Subject: Camera for our trinocular microscopes

Hello,

We sell microscopes to teaching labs and small clinics, whose users want to measure, count and record on a computer. Please design a colour camera, without a lens of its own, that screws onto the microscope's photo adapter. We expect to sell 5,000 a year.

The adapter has a male C-mount thread, 1-32 UN, up to 4 mm long. It forms its image 17.526 mm behind its shoulder, measured in air. Please hold that within 0.05 mm, and centre the picture on the thread within 0.2 mm. Users tighten the camera by hand, with up to 1 N m. A picture should fill an A5 page at 300 dots per inch, at 10 or more full pictures a second, with true colours under halogen lamps, which give off much infrared.

Once fitted, nothing may stand more than 50 mm above the adapter's shoulder, cable included, because a lamp arm swings over it. The body must fit within 90 x 90 mm; the cable may leave on any side. The photo port carries 300 g. Some users will hang the camera on a stand, by a 1/4-20 screw that reaches 5 mm in.

One detachable USB 3.0 cable brings power and takes the picture. Its Standard-B plug has a grip up to 17 mm wide and 15 mm high, and may need 35 N to push in; that mustn't upset the focus. Rooms are at 10 to 40 °C, and nothing may hum or shake. The outside is wiped with 70% ethanol. Users have only an air blower for dust, so none may reach the image sensor. To match our microscopes it should be black, with a bright metal line round the body.

The maker is a foundry with a machine shop. We can pay for one sliding core in the housing's tools, and one person will assemble the cameras at a clean bench with hand tools. The works cost should stay under EUR 120, with at most EUR 30 of it for housing and mount.

Regards

**Design reasoning**

**Where the image falls**

Everything starts from 17.526 mm in air. Halogen light calls for an infrared-cut filter, and the sensor has its own window. That is 1.0 + 0.4 mm of glass, which moves the image back by about a third of its thickness, 0.47 mm. The pixels therefore belong 17.99 mm behind the collar's face.

An A5 page at 300 dots per inch takes 2480 x 1748 pixels. A 1/2.5 inch sensor with 2592 x 1944 covers it. Ten such pictures a second are about 50 MB/s at one byte a pixel, more than USB 2.0 carries in practice, so the SuperSpeed pairs must be used.

The loads are 1 N m at the mount, 35 N at the socket and the camera's own 2 N. Only at the stand's lug could they trouble the housing. What they threaten elsewhere is 0.05 mm of focus.

**One casting between mount and sensor**

The sensor could sit in the rear half of the housing, but then the case joint would lie in the focus chain. Instead the front shell carries the mount, the filter and the board, and the rear shell is only a cover and a heat path. The chain is short: flange 11.0, shim 0.2, shell 7.49 from flange seat to board bosses, less 0.7 from the board to the pixels. Both faces of the shell are milled.

A threaded mount ring with a grub screw could set the focus. At 0.794 mm pitch, though, 0.05 mm is only 23 degrees of turn, and the grub screw would have to resist every hand that tightens an adapter. A stainless shim under a bolted flange can't creep that way. Shims run from 0.05 to 0.35 mm in steps of 0.05, so the choice leaves at most 0.025 mm of error. The shim is fitted from the front, after the case is shut, so the measurement includes the push of everything inside.

**The mount**

Cutting the C-mount thread into the shell would save a piece, but leave no place for a shim. The flange is turned from 6061-T6, with thread and collar face cut in one chucking so that they are square. It is then anodised black, and its screws are black too, since a bare mount would be a second bright ring on the camera. The coat narrows the thread, which is therefore gauged afterwards; this takes a little of the EUR 30. It is 53.9 mm across in a 54 mm recess. Three M2 screws on a 45 mm circle hold it. At 0.2 N m each clamps with about 0.2/(0.2 x 0.002) = 500 N, so friction resists 1,500 x 0.15 x 22.5 mm = 5 N m.

**One board, centred by dowels**

A small sensor board on a flexible cable would keep the plug's force away from the focus. It would also add a second board, two connectors and handwork, which the cost aim rules out. So there is one board, 62 x 52 mm, with the sensor on one face and controller and socket on the other. It is 2 mm thick, which makes it nearly twice as stiff as 1.6 mm. The plug pushes 7.2 mm above it: 35 x 7.2 = 250 N mm, or about 5.5 N at the screws, which are 46 mm apart.

Screws in 2.2 mm holes would let the board wander 0.1 mm, and the flange adds 0.05. Two 2.5 mm dowels in 2.55 mm holes cut the whole play to about 0.09 mm at the sensor, rotation included. They stand off centre, so the board fits one way round only. Their bosses also support the board beside the controller, where the thermal pad pushes.

**A shut room for the sensor**

Dust that comes in through the mount must land where a blower can reach it. The filter is bonded into a matt black holder, 11.5 mm behind the collar's face and far beyond a 4 mm adapter thread. The holder's hood reaches through the shell and ends flush with a land round the opening. A 3 mm foam frame on the board is squeezed to 1.99 mm, by 34%, against both hood and land. The screws stop on metal, so the foam doesn't set the focus.

**The cable leaves sideways**

A socket in the back would put plug and cable under the lamp arm. A right-angle socket on the board points to the side instead. Its wall is set back 5.8 mm from the housing's edge, in a bay 19.5 mm wide. The port is a closed window, 0.6 mm larger than the socket on each side, with its sill 1 mm above the bay's floor. Behind it a conductive foam frame hugs the socket as a lip against splashes and earths its shell, for which the wall under the foam must be kept free of powder coat.

**Heat without a fan**

About 1.5 W must leave. Over some 0.02 m² of outside, at 10 W/m²K, that warms the housing by about 7.5 K. The controller's share, 0.4 W, passes through a 3 mm pad squeezed to 2.4 mm and into a pedestal in the rear shell: 2.4 mm/(3 W/mK x 58 mm²) gives 14 K/W, or 6 K. The pad is acrylic, since silicone would fog the sensor. Five ribs on the back add surface.

**Castings, and the bright line**

Milling the rear shell from a block would turn over four fifths of it into chips, which EUR 30 for housing and mount won't bear. At 5,000 a year, die-casting pays. Zinc casts well too, but the two shells weigh about 130 g in aluminium, and in zinc they would bring the camera to about 390 g. So both are A380, with walls of 2 to 2.5 mm, draft of 1.5 to 3 degrees and powder coat. The port is milled and the tripod hole drilled, so neither die needs a slide. The price is a thick lug on the front shell, which may freeze porous and must be checked on the first castings.

A bare strip on a casting would turn out grey, because A380 holds much silicon. The bright line is a separate frame stamped from 2.5 mm 5052 sheet, polished and given a clear film that conducts. Clamped between bare joint faces, it also earths one shell to the other.

**Bought parts and assembly**

Sensor, controller, socket, filter, dowels and screws are bought. The screws have a dry locking patch.

1. Take the board, soldered and tested by a board shop, and stick the foam frame round the sensor.
2. Press the dowels into the front shell and screw in the holder with its filter.
3. Set the board on the dowels and screw it down.
4. Add the thermal pad and the band.
5. Stick the port's foam frame into the rear shell, hook the shell over the socket, swing it down and drive four M2.5 screws.
6. Measure the focus, choose the shim, and fit the flange and then the label.

**Check against the brief**

- Height above the shoulder: met, 43.5 of 50 mm; the plug's grip stays below the ribs.
- Body: met, 80 x 80.2 mm over the lug, within 90 x 90.
- Mass: met, about 200 g where the port carries 300.
- Adapter thread: met; the flange is threaded through its full 11 mm.
- Focus: not shown yet. The shims correct up to 0.15 mm of error in the other pieces, and their steps take 0.025 of the 0.05 mm. Measuring error, tilt, settling of pad and foam, and the board's bend under a 35 N plug have to be added up, then tested. If they exceed the rest, the board needs a support by the socket, or the shims finer steps.
- Centring: to be tested. Play takes 0.09 of the 0.2 mm; drilling, soldering and the die's place in its package share the rest, and their tolerances must be summed first.
- Tightening: met, 5 N m against 1.
- A5 picture: met, 2592 x 1944 pixels for 2480 x 1748. Ten pictures a second: the sensor is rated for 14; to be tested with the firmware.
- Colour under halogen: to be tested; the filter passes 380 to 650 nm.
- Stand screw: reach met, 7 mm of thread for 5 mm of screw; the lug's strength is open.
- Plug grip: met, with 1.2 mm free on each side and 0.9 mm above the rim.
- One cable for power and picture: missed so far. The board's regulators, clock and other small parts have still to be chosen, placed and wired up; the model doesn't have them.
- Quiet running: met, nothing moves. Running at 10 to 40 °C: to be tested.
- Ethanol: to be tested on coat and label.
- Dust: closed by design; to be tested.
- Black with a bright line: met; housing and mount are black, and the band between the shells is bright.
- One slide, one assembler: met, as neither die needs a slide and the board comes soldered.
- EUR 120 and EUR 30: not costed; quotes are needed before the tools are ordered. Die-casting, the stamped band and the single board serve them.

Weak spots: the housing is meant to keep out splashes but has no sealing rating. A plug grip higher than about 16.7 mm would meet the rim. The lug leaves only about 1.2 mm of metal beside the tripod thread, so a stand may carry the camera and no more. Yet a plug pushed in there puts 35 N x 40 mm = 1.4 N m on the lug. Whether it bears that has to be worked out before release, and the lug widened if it doesn't. The pin-outs of sensor, controller and socket must be checked against their data sheets before boards are ordered.

design.py (build123d, millimetres) builds the pieces and their assembly, and ends with product, the parts list, where each made piece names the folder of its shop programs. Its other words: bodies: what moves as one, the first standing still; joins: how the copies of a body hold; order: each copy with the way it comes from, and how far; stands: false if it is held, hung or bolted down; mounted: what a wall, door or bench holds; yearly: how many are made in a year; spec: the ratings, loads, sizes and flows of such a product; turn: leaves its place by turning.

FILE: design.py
"""C-mount microscope camera, 5 MP, USB 3.0. Heights (_Z) run along the optical axis, forward from the front shell's joint face."""
from math import cos, radians, tan

from build123d import *


# Housing
SIDE, CORNER, RIM, BAND = 80, 12, 1.5, 2.5
DRAFT, CORE_DRAFT, BLEND = 1.5, 3, 0.8
STOCK = 0.4  # on the machined faces of the castings
CASE_PITCH = 66
CASE_SCREW, CASE_HOLE = (2.5, 8), 2.7  # close holes keep the three rims flush
BAND_OPENING, BAND_OPENING_R, BAND_HOLE = 72, 24, 2.6

# Front shell
LEDGE, SKIRT_Z, FACE_Z, FRONT_SLOPE = 0.5, 3, 8, 39
BUMP_D, BUMP_Z, BUMP_EDGE, ROOT_BLEND = 6.4, 7, 0.5, 1.2
LUG_W, LUG_FOOT, LUG_Z, LUG_END_R, LUG_EDGE = 9, 30, 11.8, 2.5, 0.7
LUG_TOP = SIDE / 2 + 0.2  # faced square, and just proud of rims and band, so that a tripod plate seats on it
LUG_STOCK = 0.6
TRIPOD_D, TRIPOD_Z = 6.35, 5  # tripod socket
RECESS_D, RECESS_EDGE = 54, 0.3
FRONT_WALL, BOSS_D = 2.5, 5
WELL_D, LAND_Z = 29.5, -1.2
TAPS = {1.6: (0.35, 1.25), 2: (0.4, 1.6), 2.5: (0.45, 2.05), TRIPOD_D: (1.27, 5.1)}  # pitch, drill
THREAD_DEPTH = {2: 5.6, 2.5: 5.4, TRIPOD_D: 7}  # of the blind holes, with three or four pitches for the tap's lead past the case and board screws

# Rear shell, with heights (_H) from its own joint face
TRAY, TRAY_H, BACK_H, BACK_SLOPE, BACK_BLEND = 78, 14.5, 21.5, 35, 3
SCOOP_AT, SCOOP_R = (29, 30), 4.5
BAY_AT, BAY_W, BAY_R = 34.2, 19.5, 1.5
PORT_PLAY, PORT_R = 0.6, 1
RIB_L, RIB_AT, FIN_T, FIN_H = 68, 15, 2.2, 25.5
FIN_L, FINS = 50, 3  # between the two ribs
REAR_WALL, PEDESTAL = 2, (11.5, 4.2)  # span and thickness of its two ribs at their root
LABEL, LABEL_R, LABEL_H = (30, 6.5, 0.1), 0.5, 10.2

# Flange: C-mount female, 1-32 UN-2B
MOUNT_D, MOUNT_PITCH, MOUNT_FOCUS = 25.4, 0.794, 17.526
FLANGE_D, FLANGE_T, FLANGE_L = RECESS_D - 0.1, 5.5, 11
COLLAR_D, COLLAR_Z, COLLAR_ROOT = 36.5, 15.5, 0.5
FLANGE_EDGE, COLLAR_EDGE, MOUTH, BREAK = 0.7, 2, 0.4, 0.3
SCREW_CIRCLE, FLANGE_SCREW, FLANGE_HOLE, COUNTERBORE = 45, (2, 8), 2.4, (4.4, 2.1)  # lengths and depths
SHIM_D, SHIM_BORE, SHIM_T = 53.5, 34, 0.2  # the middle one of 0.05 to 0.35, in steps of 0.05, which set the focus
FLANGE_Z = COLLAR_Z - FLANGE_L
SEAT_Z = FLANGE_Z - SHIM_T

# Filter and sensor
FILTER, FILTER_PLAY, WINDOW = (14, 17.5, 1), 0.3, (11, 14.5)
HOLDER_D, HOLDER_T = 27.5, 2.2
HOLDER_Z = SEAT_Z - 0.3  # clear of the flange with the thinnest shim
HOLDER_PITCH, HOLDER_SCREW, HOLDER_HOLE, HOLDER_SINK = 20.6, (1.6, 4), 1.8, (3.6, 1.2)  # the second screw, lengths and depths
WELL_Z = HOLDER_Z - HOLDER_T
APERTURE, HOOD_WALL, HOOD_PLAY = (13, 15), 1.2, 0.3  # the holder's hood reaches through the shell to the gasket
GASKET_WEB, GASKET_T, SOFT_R = 3, 3, 1
SENSOR, SENSOR_CAVITY, SENSOR_PITCH, LEADS = 10, 9, 0.7, 12  # iLCC-48 of the MT9P031
DIE, PIXELS = (6.4, 7.2), (4.28, 5.7)
FLOOR_H, LEAD_T, IMAGE_H, SENSOR_H, SENSOR_GLASS = 0.3, 0.1, 0.7, 1, 0.4
BOARD_Z = round(COLLAR_Z - MOUNT_FOCUS - (FILTER[2] + SENSOR_GLASS) / 3 - IMAGE_H, 2)  # glass moves the image back by a third of its thickness

# Board: the sensor on its underside, controller and socket on top, toward the rear shell
BOARD, BOARD_R = (62, 52, 2), 3
BOARD_PITCH, BOARD_SCREW, BOARD_HOLE = (46, 36), (2, 6), 2.2
CHIP, CHIP_AT = (10, 10, 1.2), (-1, -16)
PAD_T, PAD_GAP = 3, 2.4
REST_PITCH = 26  # two rests beside the controller bear the pad's push, and their dowels centre the sensor
DOWEL, DOWEL_IN, DOWEL_SEAT, DOWEL_HOLE = (2.5, 6), 3.5, 2.48, 2.55
DOWEL_DRILL, DOWEL_REAMED, DOWEL_DRILLED = 2.3, DOWEL_IN + 0.7, DOWEL_IN + 1.5
TOP_Z = BOARD_Z - BOARD[2]
PEDESTAL_H = -BAND - TOP_Z + CHIP[2] + PAD_GAP

# USB 3.0 Standard-B receptacle, from its face inward
SOCKET, SOCKET_AT, SOCKET_SHEET, SOCKET_R = (18.3, 12, 12.9), -33.2, 0.3, 0.6
SOCKET_MOUTH = [(4.225, 1.3), (4.225, 7.9), (3.6, 8.6), (3.6, 11.25), (2.6, 12.25)]  # for the plug's 8 x 10.44
SOCKET_DEPTH, TONGUE, TONGUE_H = 9, (5.6, 3.2), 5.2
SOCKET_PINS = [(15, -1.25), (15, 1.25), (13, 1.25), (13, -1.25), *((17, 1.75 * k) for k in range(-2, 3))]  # 1 to 9
SOCKET_LEGS = [(10.3, side * 12.04 / 2) for side in (1, -1)]
SOCKET_FEET, FOOT_D, FOOT_H = [(x, y) for x in (4, 17) for y in (5, -5)], 1, 0.4  # they hold the shell off the tracks
PIN_HOLE, LEG_HOLE, PIN_L = 0.9, 2.3, 3.4
SOCKET_Z = TOP_Z - FOOT_H  # a plug's grip up to 16.5 high clears the rim
PORT_H = -BAND - SOCKET_Z + SOCKET[2] / 2  # to the middle of port and socket
FOAM_T, FOAM_GRIP = 1, 0.4  # the port gasket sticks behind the wall and is stretched over the socket, as a lip against splashes
PORT_HUG = (SOCKET[1] - 2 * FOAM_GRIP, SOCKET[2] - 2 * FOAM_GRIP)

HEADS = {1.6: (3.2, 1.3), 2: (4, 1.6), 2.5: (5, 2.1)}  # ISO 7045: across, high

CASE_SCREWS = GridLocations(CASE_PITCH, CASE_PITCH, 2, 2).locations
FLANGE_SCREWS = PolarLocations(SCREW_CIRCLE / 2, 3, start_angle=30).locations
HOLDER_SCREWS = GridLocations(HOLDER_PITCH, 0, 2, 1).locations
BOARD_SCREWS = GridLocations(*BOARD_PITCH, 2, 2).locations
RESTS = [Pos(CHIP_AT[0] + side * REST_PITCH / 2, BOARD_PITCH[1] / 2) for side in (-1, 1)]
ON = (Align.CENTER, Align.CENTER, Align.MIN)
UNDER = (Align.CENTER, Align.CENTER, Align.MAX)


def level(z):
    return Plane.XY.offset(z)


def lean(height, angle):
    return height * tan(radians(angle))


def edges_at(body, z):
    return body.edges().filter_by(Plane.XY).filter_by_position(Axis.Z, z - 0.01, z + 0.01)


def above(edges, z):
    return [e for e in edges if e.center().Z > z + 0.1]


def drill_depth(d):
    return THREAD_DEPTH[d] + 1.6 * TAPS[d][0]


def blind_thread(d):
    """The room of a blind tapped hole, from z = 0 down."""
    with BuildPart() as room:
        Cylinder(d / 2, THREAD_DEPTH[d], align=UNDER)
        Cylinder(TAPS[d][1] / 2, drill_depth(d), align=UNDER)
    return room.part


def crown(side, corner, foot, shoulder, top, draft, slope):
    """A rounded square that rises with draft to its shoulder, then slopes in to a flat top."""
    with BuildPart() as body:
        with BuildSketch(level(foot)):
            RectangleRounded(side, side, corner)
        extrude(amount=shoulder - foot, taper=draft)
        extrude(body.faces().sort_by(Axis.Z)[-1], amount=top - shoulder, taper=slope)
    return body.part


def post(d, foot, top, edge=0):
    """A drafted round boss, d across at its top."""
    with BuildPart() as body:
        with BuildSketch(level(foot)):
            Circle(d / 2 + lean(abs(top - foot), CORE_DRAFT))
        extrude(amount=top - foot, taper=CORE_DRAFT)
        if edge:
            fillet(edges_at(body, top), edge)
    return body.part


def rim(stock):
    with BuildPart() as plate:
        with BuildSketch(level(-stock)):
            RectangleRounded(SIDE, SIDE, CORNER)
        extrude(amount=RIM + stock, taper=DRAFT)
        fillet(edges_at(plate, RIM), 0.3)
    return plate.part


def lug(top, foot):
    grow = lean(RIM - foot, DRAFT)
    with BuildPart() as body:
        with BuildSketch(level(foot)), Locations((0, LUG_FOOT - grow)):
            Rectangle(LUG_W + 2 * grow, top - LUG_FOOT + 2 * grow, align=(Align.CENTER, Align.MIN))
        extrude(amount=LUG_Z - foot, taper=DRAFT)
        fillet(body.edges().filter_by(Axis.Y).group_by(Axis.Z)[-1], LUG_W / 2 - 0.5)
        fillet(above(body.faces().sort_by(Axis.Y)[0].edges(), RIM), LUG_END_R)
    return body.part


def front_room(stock):
    """The hollow of the front shell, round its corner bosses, lug and hub."""
    inset, roof = LEDGE + FRONT_WALL, FACE_Z - FRONT_WALL
    with BuildPart() as room:
        add(crown(SIDE - 2 * inset, CORNER - inset, -stock, SKIRT_Z - 1, roof, CORE_DRAFT, FRONT_SLOPE))
        fillet(edges_at(room, roof) + edges_at(room, SKIRT_Z - 1), 2)
        with BuildSketch(level(roof)):
            with PolarLocations(CASE_PITCH / 2 / cos(radians(45)) + BUMP_D / 2, 4, start_angle=45):
                SlotCenterToCenter(BUMP_D, BUMP_D)
        extrude(amount=-roof - stock, taper=CORE_DRAFT, mode=Mode.SUBTRACT)
        fillet(above(room.edges(Select.NEW), -stock), BLEND)
        add(post(RECESS_D + 2 * FRONT_WALL - 1, FACE_Z, SEAT_Z - FRONT_WALL, BLEND), mode=Mode.SUBTRACT)
        fillet(room.edges(Select.NEW), BLEND)
        with BuildSketch(level(roof)), Locations((0, SIDE / 2)):
            RectangleRounded(LUG_W + 1, SIDE - RECESS_D - 2, 2)
        extrude(amount=-roof - stock, taper=CORE_DRAFT, mode=Mode.SUBTRACT)
    return room.part


def front_casting(stock=0):
    hub = SEAT_Z - FRONT_WALL
    with BuildPart() as shell:
        add(crown(SIDE - 2 * LEDGE, CORNER - LEDGE, RIM, SKIRT_Z, FACE_Z, DRAFT, FRONT_SLOPE))
        fillet(edges_at(shell, FACE_Z), BLEND)
        add(lug(SIDE / 2 - LEDGE, RIM))
        fillet(above(shell.edges(Select.NEW), SKIRT_Z), ROOT_BLEND)
        with Locations(*CASE_SCREWS):
            add(post(BUMP_D, SKIRT_Z, BUMP_Z, BUMP_EDGE))
        fillet(shell.edges(Select.NEW), ROOT_BLEND)
        add(rim(stock))
        # The lug runs on over the rim, with stock for its seat
        add(lug(LUG_TOP + LUG_STOCK - lean(RIM + STOCK, DRAFT), -stock))
        fillet(above(shell.faces().filter_by(GeomType.PLANE).sort_by(Axis.Y)[-1].edges(), 0), LUG_EDGE)
        add(front_room(stock), mode=Mode.SUBTRACT)
        # Gasket land, bosses for flange and board, and the board's rests
        add(post(WELL_D + 2 * FRONT_WALL - 1, hub, LAND_Z, BLEND))
        with Locations(*FLANGE_SCREWS):
            add(post(BOSS_D, hub, LAND_Z))
        with Locations(*RESTS):
            add(post(BOSS_D, hub, BOARD_Z - stock))
        fillet(edges_at(shell, hub).filter_by(lambda e: e.is_closed), BLEND)
        with Locations(*BOARD_SCREWS):
            add(post(BOSS_D, FACE_Z - 1, BOARD_Z - stock))
        fillet(shell.edges(Select.NEW), 0.6)
        # Cored recess for the flange, and well for the filter holder
        add(post(RECESS_D - 0.4 - 2 * stock, FACE_Z, SEAT_Z + stock, 0.5), mode=Mode.SUBTRACT)
        add(post(WELL_D, FACE_Z, WELL_Z, BLEND), mode=Mode.SUBTRACT)
    return shell.part


def aperture():
    with BuildPart() as room:
        with BuildSketch(level(WELL_Z)):
            RectangleRounded(*APERTURE, SOFT_R)
            offset(amount=HOOD_WALL + HOOD_PLAY + lean(WELL_Z - LAND_Z, CORE_DRAFT))
        extrude(amount=LAND_Z - WELL_Z, taper=CORE_DRAFT)
    return room.part


def make_front_shell():
    with BuildPart() as shell:
        add(front_casting())
        add(aperture(), mode=Mode.SUBTRACT)
        with Locations((0, 0, SEAT_Z)):
            Cylinder(RECESS_D / 2, FACE_Z - SEAT_Z, align=ON, mode=Mode.SUBTRACT)
        chamfer(edges_at(shell, FACE_Z).filter_by(GeomType.CIRCLE).sort_by(SortBy.RADIUS)[-1], RECESS_EDGE)
        split(bisect_by=Plane.XZ.offset(-LUG_TOP))
        with Locations((0, 0, BOARD_Z)), Locations(*RESTS):
            Cylinder(DOWEL_SEAT / 2, DOWEL_REAMED, align=ON, mode=Mode.SUBTRACT)
            Cylinder(DOWEL_DRILL / 2, DOWEL_DRILLED, align=ON, mode=Mode.SUBTRACT)
        with Locations(*FLANGE_SCREWS):
            Hole(FLANGE_SCREW[0] / 2)
        with Locations(*HOLDER_SCREWS):
            Hole(HOLDER_SCREW[0] / 2)
        for screws, z, (d, _) in ((CASE_SCREWS, 0, CASE_SCREW), (BOARD_SCREWS, BOARD_Z, BOARD_SCREW)):
            with Locations((0, 0, z)), Locations(*screws):
                add(blind_thread(d), rotation=(180, 0, 0), mode=Mode.SUBTRACT)
        with Locations((0, LUG_TOP, TRIPOD_Z)):
            add(blind_thread(TRIPOD_D), rotation=(-90, 0, 0), mode=Mode.SUBTRACT)
    return shell.part


def tray(wall=0):
    """The rear shell's tray with its corner scoops and port bay; with a wall, the room inside it."""
    foot, shoulder = -1 if wall else RIM, TRAY_H - lean(wall, BACK_SLOPE / 2)
    side = TRAY - 2 * wall + 2 * lean(RIM - foot, CORE_DRAFT)
    grow = wall + lean(BACK_H - RIM, CORE_DRAFT)
    with BuildPart() as body:
        add(crown(side, CORNER - wall, foot, shoulder, BACK_H - wall, CORE_DRAFT, BACK_SLOPE))
        fillet(edges_at(body, shoulder) + edges_at(body, BACK_H - wall), BACK_BLEND)
        with BuildSketch(level(BACK_H)):
            with GridLocations(SIDE, SIDE, 2, 2):
                RectangleRounded(*(SIDE - 2 * (at - grow) for at in SCOOP_AT), SCOOP_R + grow)
            with Locations((-SIDE / 2, 0)):
                RectangleRounded(SIDE - 2 * (BAY_AT - grow), BAY_W + 2 * grow, BAY_R + grow)
        extrude(amount=foot - BACK_H, taper=CORE_DRAFT, mode=Mode.SUBTRACT)
        fillet(above(body.edges(Select.NEW), foot), BLEND)
    return body.part


def fin(length, foot, top, thickness):
    """A drafted rib along x, with these sizes at its top."""
    grow = 2 * lean(abs(top - foot), CORE_DRAFT)
    with BuildPart() as body:
        with BuildSketch(level(foot)):
            RectangleRounded(length + grow, thickness + grow, BLEND + grow / 2)
        extrude(amount=top - foot, taper=CORE_DRAFT)
        fillet(edges_at(body, top), 0.5)
    return body.part


def rear_casting(stock=0):
    with BuildPart() as shell:
        add(tray())
        with GridLocations(0, 2 * RIB_AT, 1, 2):
            add(fin(RIB_L, TRAY_H, FIN_H, FIN_T))
        fillet(shell.edges(Select.NEW), BLEND)
        with GridLocations(0, 2 * RIB_AT / (FINS + 1), 1, FINS):
            add(fin(FIN_L, TRAY_H, FIN_H, FIN_T))
        fillet(shell.edges(Select.NEW), BLEND)
        add(rim(stock))
        fillet(shell.faces().filter_by(Plane.XY).sort_by(Axis.Z)[1].inner_wires()[0].edges(), 0.5)
        add(tray(REAR_WALL), mode=Mode.SUBTRACT)
        # Pedestal of two crossed ribs, solid over the controller's die
        with BuildSketch(level(BACK_H - REAR_WALL / 2)) as cross:
            with Locations(CHIP_AT), PolarLocations(0, 2, angular_range=180):
                Rectangle(*PEDESTAL)
            fillet(cross.vertices(), BLEND)
        extrude(amount=PEDESTAL_H - stock - BACK_H + REAR_WALL / 2, taper=DRAFT)
        fillet(shell.edges(Select.NEW), BLEND)
    return shell.part


def make_rear_shell():
    with BuildPart() as shell:
        add(rear_casting())
        # The port is a closed window; its sill stands above the bay's floor
        with BuildSketch(Plane.YZ.offset(-SIDE / 2)), Locations((0, PORT_H)):
            RectangleRounded(SOCKET[1] + 2 * PORT_PLAY, SOCKET[2] + 2 * PORT_PLAY, PORT_R)
        extrude(amount=SIDE / 2 - BAY_AT + 2 * REAR_WALL, mode=Mode.SUBTRACT)
        with Locations(*CASE_SCREWS):
            Hole(CASE_HOLE / 2)
    return shell.part


def make_band():
    with BuildPart() as band:
        with BuildSketch():
            RectangleRounded(SIDE, SIDE, CORNER)
            RectangleRounded(BAND_OPENING, BAND_OPENING, BAND_OPENING_R, mode=Mode.SUBTRACT)
            with Locations(*CASE_SCREWS):
                Circle(BAND_HOLE / 2, mode=Mode.SUBTRACT)
        extrude(amount=BAND)
    return band.part


def make_flange():
    bore, edge, collar = MOUNT_D / 2, FLANGE_D / 2, COLLAR_D / 2
    with BuildPart() as flange:
        with BuildSketch(Plane.XZ) as section:
            Polygon((bore, 0), (edge, 0), (edge, FLANGE_T), (collar, FLANGE_T), (collar, FLANGE_L), (bore, FLANGE_L), align=None)
            for r, z, size in ((edge, 0, BREAK), (edge, FLANGE_T, FLANGE_EDGE), (collar, FLANGE_L, COLLAR_EDGE), (bore, FLANGE_L, MOUTH)):
                chamfer(section.vertices().sort_by_distance((r, z, 0))[0], size)
            fillet(section.vertices().sort_by_distance((collar, FLANGE_T, 0))[0], COLLAR_ROOT)
        revolve()
        with Locations((0, 0, FLANGE_T)), Locations(*FLANGE_SCREWS):
            Cylinder(COUNTERBORE[0] / 2, COUNTERBORE[1], align=UNDER, mode=Mode.SUBTRACT)
            Hole(FLANGE_HOLE / 2)
    return flange.part


def make_shim():
    with BuildPart() as shim:
        with BuildSketch():
            Circle(SHIM_D / 2)
            Circle(SHIM_BORE / 2, mode=Mode.SUBTRACT)
            with Locations(*FLANGE_SCREWS):
                Circle(FLANGE_HOLE / 2, mode=Mode.SUBTRACT)
        extrude(amount=SHIM_T)
    return shim.part


def holder_casting():
    hood = WELL_Z - LAND_Z
    with BuildPart() as holder:
        with BuildSketch():
            Circle(HOLDER_D / 2)
        extrude(amount=HOLDER_T, taper=DRAFT)
        with BuildSketch():
            RectangleRounded(*APERTURE, SOFT_R)
            offset(amount=HOOD_WALL + lean(hood, DRAFT))
        extrude(amount=-hood, taper=DRAFT)
        with BuildSketch(level(-hood)):
            RectangleRounded(*APERTURE, SOFT_R)
        extrude(amount=hood, taper=DRAFT, mode=Mode.SUBTRACT)
        with BuildSketch(level(HOLDER_T)):
            RectangleRounded(*WINDOW, 1)
        extrude(amount=-HOLDER_T, taper=DRAFT, mode=Mode.SUBTRACT)
        with BuildSketch(level(HOLDER_T)):
            RectangleRounded(FILTER[0] + 2 * FILTER_PLAY, FILTER[1] + 2 * FILTER_PLAY, 0.4)
        extrude(amount=-FILTER[2], taper=DRAFT, mode=Mode.SUBTRACT)
        with Locations(*HOLDER_SCREWS):
            add(post(HOLDER_SINK[0], HOLDER_T, HOLDER_T - HOLDER_SINK[1]), mode=Mode.SUBTRACT)
    return holder.part


def make_filter_holder():
    with BuildPart() as holder:
        add(holder_casting())
        with Locations(*HOLDER_SCREWS):
            Hole(HOLDER_HOLE / 2)
    return holder.part


def slab(length, width, thickness, corner=0):
    with BuildPart() as piece:
        Box(length, width, thickness, align=ON)
        if corner:
            fillet(piece.edges().filter_by(Axis.Z), corner)
    return piece.part


def make_filter():
    return slab(*FILTER)


def foam_frame(opening, thickness):
    with BuildPart() as gasket:
        with BuildSketch():
            RectangleRounded(*opening, SOFT_R)
            offset(amount=GASKET_WEB)
            RectangleRounded(*opening, SOFT_R, mode=Mode.SUBTRACT)
        extrude(amount=thickness)
    return gasket.part


def make_gasket():
    return foam_frame(APERTURE, GASKET_T)


def make_port_gasket():
    return foam_frame(PORT_HUG, FOAM_T)


def make_thermal_pad():
    return slab(*CHIP[:2], PAD_T, SOFT_R)


def make_label():
    return slab(*LABEL, LABEL_R)


def make_board():
    with BuildPart() as board:
        add(slab(*BOARD, BOARD_R))
        with Locations(*BOARD_SCREWS):
            Hole(BOARD_HOLE / 2)
        with Locations(*((p.position.X, -p.position.Y) for p in RESTS)):
            Hole(DOWEL_HOLE / 2)
        for spots, d in ((SOCKET_PINS, PIN_HOLE), (SOCKET_LEGS, LEG_HOLE)):
            with Locations((SOCKET_AT, 0)), Locations(*spots):
                Hole(d / 2)
    return board.part


def make_controller():
    return slab(*CHIP)


def make_sensor_package():
    with BuildPart() as package:
        Box(SENSOR, SENSOR, SENSOR_H, align=ON)
        with Locations((0, 0, FLOOR_H)):
            Box(SENSOR_CAVITY, SENSOR_CAVITY, SENSOR_H, align=ON, mode=Mode.SUBTRACT)
    return package.part


def make_sensor_leads():
    with BuildPart() as leads:
        with BuildSketch(level(FLOOR_H)):
            Rectangle(*DIE)
            pitch = DIE[0] / LEADS
            with GridLocations(pitch, 0, LEADS, 1):
                Rectangle(pitch / 2, SENSOR_CAVITY - 0.2)
            with GridLocations(0, DIE[1] / LEADS, 1, LEADS):
                Rectangle(SENSOR_CAVITY - 0.8, pitch / 2)
        extrude(amount=LEAD_T)
    return leads.part


def make_sensor_die():
    with BuildPart() as die, Locations((0, 0, FLOOR_H + LEAD_T)):
        Box(*DIE, IMAGE_H - FLOOR_H - 2 * LEAD_T, align=ON)
        Box(*PIXELS, IMAGE_H - FLOOR_H - LEAD_T, align=ON)
    return die.part


def make_sensor_window():
    return slab(SENSOR, SENSOR, SENSOR_GLASS)


def socket_block(inset):
    """The socket's box, less inset on five sides and less the plug's way in."""
    length, width, height = SOCKET
    with BuildPart() as block:
        with Locations((length / 2, 0, 0)):
            Box(length - 2 * inset, width - 2 * inset, height - inset, align=ON)
        fillet(block.edges().filter_by(Axis.X).group_by(Axis.Z)[-1], SOCKET_R - inset)
        with BuildSketch(Plane.YZ):
            Polygon(*SOCKET_MOUTH, *((-y, z) for y, z in reversed(SOCKET_MOUTH)), align=None)
        extrude(amount=SOCKET_DEPTH, mode=Mode.SUBTRACT)
    return block.part


def make_socket_shell():
    with BuildPart() as shell:
        add(socket_block(0))
        add(socket_block(SOCKET_SHEET), mode=Mode.SUBTRACT)
        with Locations(*SOCKET_LEGS):
            Box(LEG_HOLE - 0.3, SOCKET_SHEET, PIN_L, align=UNDER)
    return shell.part


def make_socket_insert():
    with BuildPart() as insert:
        add(socket_block(SOCKET_SHEET))
        with BuildSketch(Plane.YZ.offset(SOCKET_DEPTH)), Locations((0, TONGUE_H)):
            RectangleRounded(*TONGUE, 0.4)
        extrude(amount=0.6 - SOCKET_DEPTH)
        with Locations(*SOCKET_PINS):
            Cylinder(PIN_HOLE / 2 - 0.1, PIN_L, align=UNDER)
        with Locations(*SOCKET_FEET):
            Cylinder(FOOT_D / 2, FOOT_H, align=UNDER)
    return insert.part


def make_dowel():
    """ISO 2338, m6."""
    d, length = DOWEL
    with BuildPart() as dowel:
        Cylinder(d / 2, length, align=ON)
        chamfer(dowel.edges().filter_by(GeomType.CIRCLE), d / 10)
    return dowel.part


def make_flange_screw():
    """ISO 4762, M2."""
    d, length = FLANGE_SCREW
    with BuildPart() as screw:
        Cylinder(3.8 / 2, d, align=ON)
        chamfer(edges_at(screw, d), 0.15)
        Cylinder(d / 2, length, align=UNDER)
        with BuildSketch(level(d)):
            RegularPolygon(1.5 / 2, 6, major_radius=False)
        extrude(amount=-1.1, mode=Mode.SUBTRACT)
    return screw.part


def make_pan_screw(d, length):
    """ISO 7045, cross recess."""
    across, high = HEADS[d]
    with BuildPart() as screw:
        Cylinder(across / 2, high, align=ON)
        fillet(edges_at(screw, high), high / 2)
        Cylinder(d / 2, length, align=UNDER)
        with Locations((0, 0, high)), PolarLocations(0, 2, angular_range=180):
            Box(d, d / 4, d / 2, align=UNDER, mode=Mode.SUBTRACT)
    return screw.part


def front(z):
    """On the optical axis at that height, facing the microscope."""
    return Location((0, -z, SIDE / 2), (90, 0, 0))


def back(z):
    return front(z) * Rot(180, 0, 0)


if __name__ == "__main__":
    socket = back(SOCKET_Z) * Pos(SOCKET_AT, 0)
    port = back(-BAND) * Pos(REAR_WALL - BAY_AT + lean(PORT_H - RIM, CORE_DRAFT), 0, PORT_H) * Rot(0, 90 + CORE_DRAFT, 0) * Rot(0, 0, 90)
    label = back(-BAND) * Pos(0, lean(LABEL_H - RIM, CORE_DRAFT) - TRAY / 2, LABEL_H) * Rot(90 - CORE_DRAFT, 0, 0)
    assembly = Compound(children=[
        front(0) * make_front_shell(),  # Front shell-1
        back(0) * make_band(),  # Band-1
        back(-BAND) * make_rear_shell(),  # Rear shell-1
        port * make_port_gasket(),  # Port gasket-1
        label * make_label(),  # Label-1
        front(SEAT_Z) * make_shim(),  # Shim-1
        front(FLANGE_Z) * make_flange(),  # Flange-1
        front(WELL_Z) * make_filter_holder(),  # Filter holder-1
        front(HOLDER_Z - FILTER[2]) * make_filter(),  # Filter-1
        back(LAND_Z) * make_gasket(),  # Gasket-1
        back(BOARD_Z) * make_board(),  # Board-1
        front(BOARD_Z) * make_sensor_package(),  # Sensor package-1
        front(BOARD_Z) * make_sensor_leads(),  # Sensor leads-1
        front(BOARD_Z) * make_sensor_die(),  # Sensor die-1
        front(BOARD_Z + SENSOR_H) * make_sensor_window(),  # Sensor window-1
        back(TOP_Z) * Pos(*CHIP_AT) * make_controller(),  # Controller-1
        back(TOP_Z - CHIP[2]) * Pos(*CHIP_AT) * make_thermal_pad(),  # Thermal pad-1
        socket * make_socket_shell(),  # Socket shell-1
        socket * make_socket_insert(),  # Socket insert-1
        *[front(BOARD_Z + DOWEL_IN - DOWEL[1]) * p * make_dowel() for p in RESTS],  # Dowel
        *[front(FLANGE_Z + FLANGE_T - COUNTERBORE[1]) * p * make_flange_screw() for p in FLANGE_SCREWS],  # Flange screw
        *[front(HOLDER_Z - HOLDER_SINK[1]) * p * make_pan_screw(*HOLDER_SCREW) for p in HOLDER_SCREWS],  # Holder screw
        *[back(TOP_Z) * p * make_pan_screw(*BOARD_SCREW) for p in BOARD_SCREWS],  # Board screw
        *[back(-BAND - RIM) * p * make_pan_screw(*CASE_SCREW) for p in CASE_SCREWS],  # Case screw
    ])

BLACK = "#2b2e33 paint"
IMAGER = "CMOS colour image sensor MT9P031, 1/2.5 inch 5 MP, iLCC-48 10 x 10, 2.8 V 0.4 W"
RECEPTACLE = "USB 3.0 Standard-B receptacle, right angle, through-hole, 5 V 1.8 A"
FROM_FRONT, FROM_BACK = {"from": [0, -1, 0], "travel": 40}, {"from": [0, 1, 0], "travel": 40}
WEIGHT, TURNS, GRIP_Y = 2, 5 * 360, BAND + TRAY_H / 2
IN_HAND = {"grip": "Rear shell-1", "at": [0, GRIP_Y, SIDE / 2]}
AT_SOCKET = {"grip": "Socket shell-1", "at": [SOCKET_AT, BAND + PORT_H, SIDE / 2], "hold": "Rear shell-1"}
copies = lambda name, count: [f"{name}-{k + 1}" for k in range(count)]

product = {
    "name": "C-mount microscope camera",
    "yearly": 5000,
    "pieces": {
        "Front shell": {"folder": "front_shell", "material": "aluminium A380", "finish": BLACK,
                        "threads": [{"male": False, "d": TRIPOD_D, "pitch": TAPS[TRIPOD_D][0], "from": [0, LUG_TOP, TRIPOD_Z], "to": [0, LUG_TOP - THREAD_DEPTH[TRIPOD_D], TRIPOD_Z]}]},
        "Rear shell": {"folder": "rear_shell", "material": "aluminium A380", "finish": BLACK},
        "Band": {"folder": "band", "material": "aluminium 5052-H32", "finish": "aluminium"},
        "Flange": {"folder": "flange", "material": "aluminium 6061-T6", "finish": BLACK,  # anodised, and the thread gauged after the coat
                   "threads": [{"male": False, "d": MOUNT_D, "pitch": MOUNT_PITCH, "from": [0, 0, FLANGE_L], "to": [0, 0, 0]}]},
        "Shim": {"folder": "shim", "material": "stainless steel 304", "finish": "stainless steel"},
        "Filter holder": {"folder": "filter_holder", "material": "aluminium A380", "finish": "black paint"},
        "Filter": {"bought": "infrared-cut filter, dichroic, passes 380 to 650 nm, %g x %g x %g" % FILTER, "finish": "#b0123c glass", "material": "glass", "grams": 0.6},  # the red is its coat's reflection
        "Gasket": {"folder": "gasket", "material": "foam", "finish": "black rubber"},
        "Port gasket": {"folder": "port_gasket", "material": "foam", "finish": "black rubber"},  # conductive closed-cell foam
        "Thermal pad": {"folder": "thermal_pad", "material": "rubber", "finish": "grey rubber"},  # filled acrylic elastomer, free of silicone, which would fog the sensor
        "Label": {"folder": "label", "material": "PET", "finish": "#e4e4e6 plastic"},
        "Board": {"folder": "board", "material": "FR4", "finish": "black plastic"},
        "Sensor package": {"bought": IMAGER, "finish": "#3a3430 plastic", "material": "ceramic Al2O3", "grams": 0.3},
        "Sensor leads": {"bought": IMAGER, "finish": "gold", "material": "copper", "grams": 0.05},
        "Sensor die": {"bought": IMAGER, "finish": "#6a5a78 plastic", "material": "crystal silicon", "grams": 0.03},
        "Sensor window": {"bought": IMAGER, "finish": "clear", "material": "glass", "grams": 0.1},
        "Controller": {"bought": "USB 3.0 peripheral controller chip CYUSB3014, BGA-121, 1.2 V 0.4 W", "finish": "black plastic", "grams": 0.3},
        "Socket shell": {"bought": RECEPTACLE, "finish": "nickel", "material": "brass C260", "grams": 2},
        "Socket insert": {"bought": RECEPTACLE, "finish": "#3f7fb5 plastic", "material": "PBT-GF30", "grams": 2.5},
        "Dowel": {"bought": "ISO2338 %gx%g" % DOWEL, "finish": "stainless steel"},
        "Flange screw": {"bought": "ISO4762 M%gx%g" % FLANGE_SCREW, "finish": "blackened steel"},
        "Holder screw": {"bought": "ISO7045 M%gx%g" % HOLDER_SCREW, "finish": "blackened steel"},
        "Board screw": {"bought": "ISO7045 M%gx%g" % BOARD_SCREW, "finish": "zinc steel"},
        "Case screw": {"bought": "ISO7045 M%gx%g" % CASE_SCREW, "finish": "blackened steel"},
    },
    "bodies": {"camera": []},
    "joins": [  # the filter is bonded with an elastic glue; gaskets, pad and label are self-adhesive
        ["Filter-1", "Filter holder-1", "glue"],
        ["Gasket-1", "Board-1", "glue"],
        ["Port gasket-1", "Rear shell-1", "glue"],
        ["Thermal pad-1", "Controller-1", "glue"],
        ["Label-1", "Rear shell-1", "glue"],
        *[[dowel, "Front shell-1", "press"] for dowel in copies("Dowel", 2)],
        *[[part, "Board-1", "solder"] for part in ("Sensor package-1", "Controller-1", "Socket shell-1", "Socket insert-1")],
        # All screws come with a dry locking patch, which isn't listed
    ],
    "order": [
        {"group": "board", "steps": [
            {"put": ["Board-1"]},
            {"put": ["Controller-1"], **FROM_BACK},
            {"put": ["Sensor package-1", "Sensor leads-1", "Sensor die-1", "Sensor window-1"], **FROM_FRONT},
            {"put": ["Socket shell-1", "Socket insert-1"], **FROM_BACK},
            {"put": ["Gasket-1"], **FROM_FRONT}]},
        {"group": "filter", "steps": [{"put": ["Filter holder-1"]}, {"put": ["Filter-1"], **FROM_FRONT}]},
        {"group": "cover", "steps": [{"put": ["Rear shell-1"]}, {"put": ["Port gasket-1"], "path": [[5, 0, 0], [0, -40, 0]]}]},
        {"put": ["Front shell-1"]},
        {"put": copies("Dowel", 2), **FROM_BACK},
        {"put": ["@filter"], **FROM_FRONT},
        {"put": copies("Holder screw", 2), **FROM_FRONT},
        {"put": ["@board"], **FROM_BACK},
        {"put": copies("Board screw", 4), **FROM_BACK},
        {"put": ["Thermal pad-1"], **FROM_BACK},
        {"put": ["Band-1"], **FROM_BACK},
        {"put": ["@cover"], "turn": {"at": [-SIDE / 2, BAND, 0], "axis": [0, 0, 1], "angle": 2}, "path": [[-3, 0, 0], [0, 40, 0]]},  # hooked over the socket's nose, then swung down onto the pad
        {"put": copies("Case screw", 4), **FROM_BACK},
        {"put": ["Shim-1"], **FROM_FRONT},  # chosen for the focus as measured with the case shut
        {"put": ["Flange-1"], **FROM_FRONT},
        {"put": copies("Flange screw", 3), **FROM_FRONT},
        {"put": ["Label-1"], "from": [0, 0, 1], "travel": 10},
    ],
    "stands": False,
    "mounted": ["Flange-1"],  # on the microscope's adapter
    "spec": {
        "size": [SIDE, COLLAR_Z + BAND + FIN_H, SIDE / 2 + LUG_TOP],
        "grams": 200, "volts": 5, "watts": 1.5, "range_c": [-10, 50], "wetted": [], "meets": ["ethanol"],
        "mates": [["Flange-1", "C-mount female"], ["Front shell-1", "1/4-20"]],
        "loads": [{"on": "Socket shell-1", "newtons": 35, "way": [1, 0, 0]}],  # the stiffest plug that USB 3.0 allows
        "acts": [
            {"act": "lift", "mate": "bench", "from": 0, "to": 100, **IN_HAND, "by": ["weight"],
             "curve": [[0, 0], [1, WEIGHT], [100, WEIGHT]], "source": "worked"},
            {"act": "screw onto adapter", "mate": "C-mount male", "from": 0, "to": TURNS, **IN_HAND, "by": ["thread friction", "shoulder on the collar's face"],
             "curve": [[0, 10], [TURNS - 10, 20], [TURNS, 700]], "source": "turns worked from 4 mm of 32 threads an inch; torques usual for seating by hand"},
            {"act": "lower into photo port", "mate": "microscope photo port", "from": 0, "to": 25, **IN_HAND, "by": ["weight", "adapter's sliding fit in the port"],
             "curve": [[0, -WEIGHT], [24, 0.5 - WEIGHT], [25, 0]], "source": "weight worked; travel and drag estimated"},
            {"act": "plug in", "mate": "USB 3.0 Standard-B plug", "from": 0, "to": SOCKET_DEPTH, **AT_SOCKET, "by": ["bought socket's contacts and latch springs"],
             "curve": [[0, 0], [2, 6], [6, 20], [8, 12], [SOCKET_DEPTH, 25]], "source": "estimated, under the 35 N that USB 3.0 allows"},
            {"act": "unplug", "mate": "USB 3.0 Standard-B plug", "from": SOCKET_DEPTH, "to": 0, **AT_SOCKET, "by": ["bought socket's contacts and latch springs"],
             "curve": [[SOCKET_DEPTH, 0], [8, 14], [5, 8], [0, 0]], "source": "estimated, over the 10 N that USB 3.0 asks"},
            {"act": "unscrew from adapter", "mate": "C-mount male", "from": TURNS, "to": 0, **IN_HAND, "by": ["thread friction", "shoulder on the collar's face"],
             "curve": [[TURNS, 550], [TURNS - 10, 20], [0, 10]], "source": "turns worked; torques estimated"},
        ],
    },
}
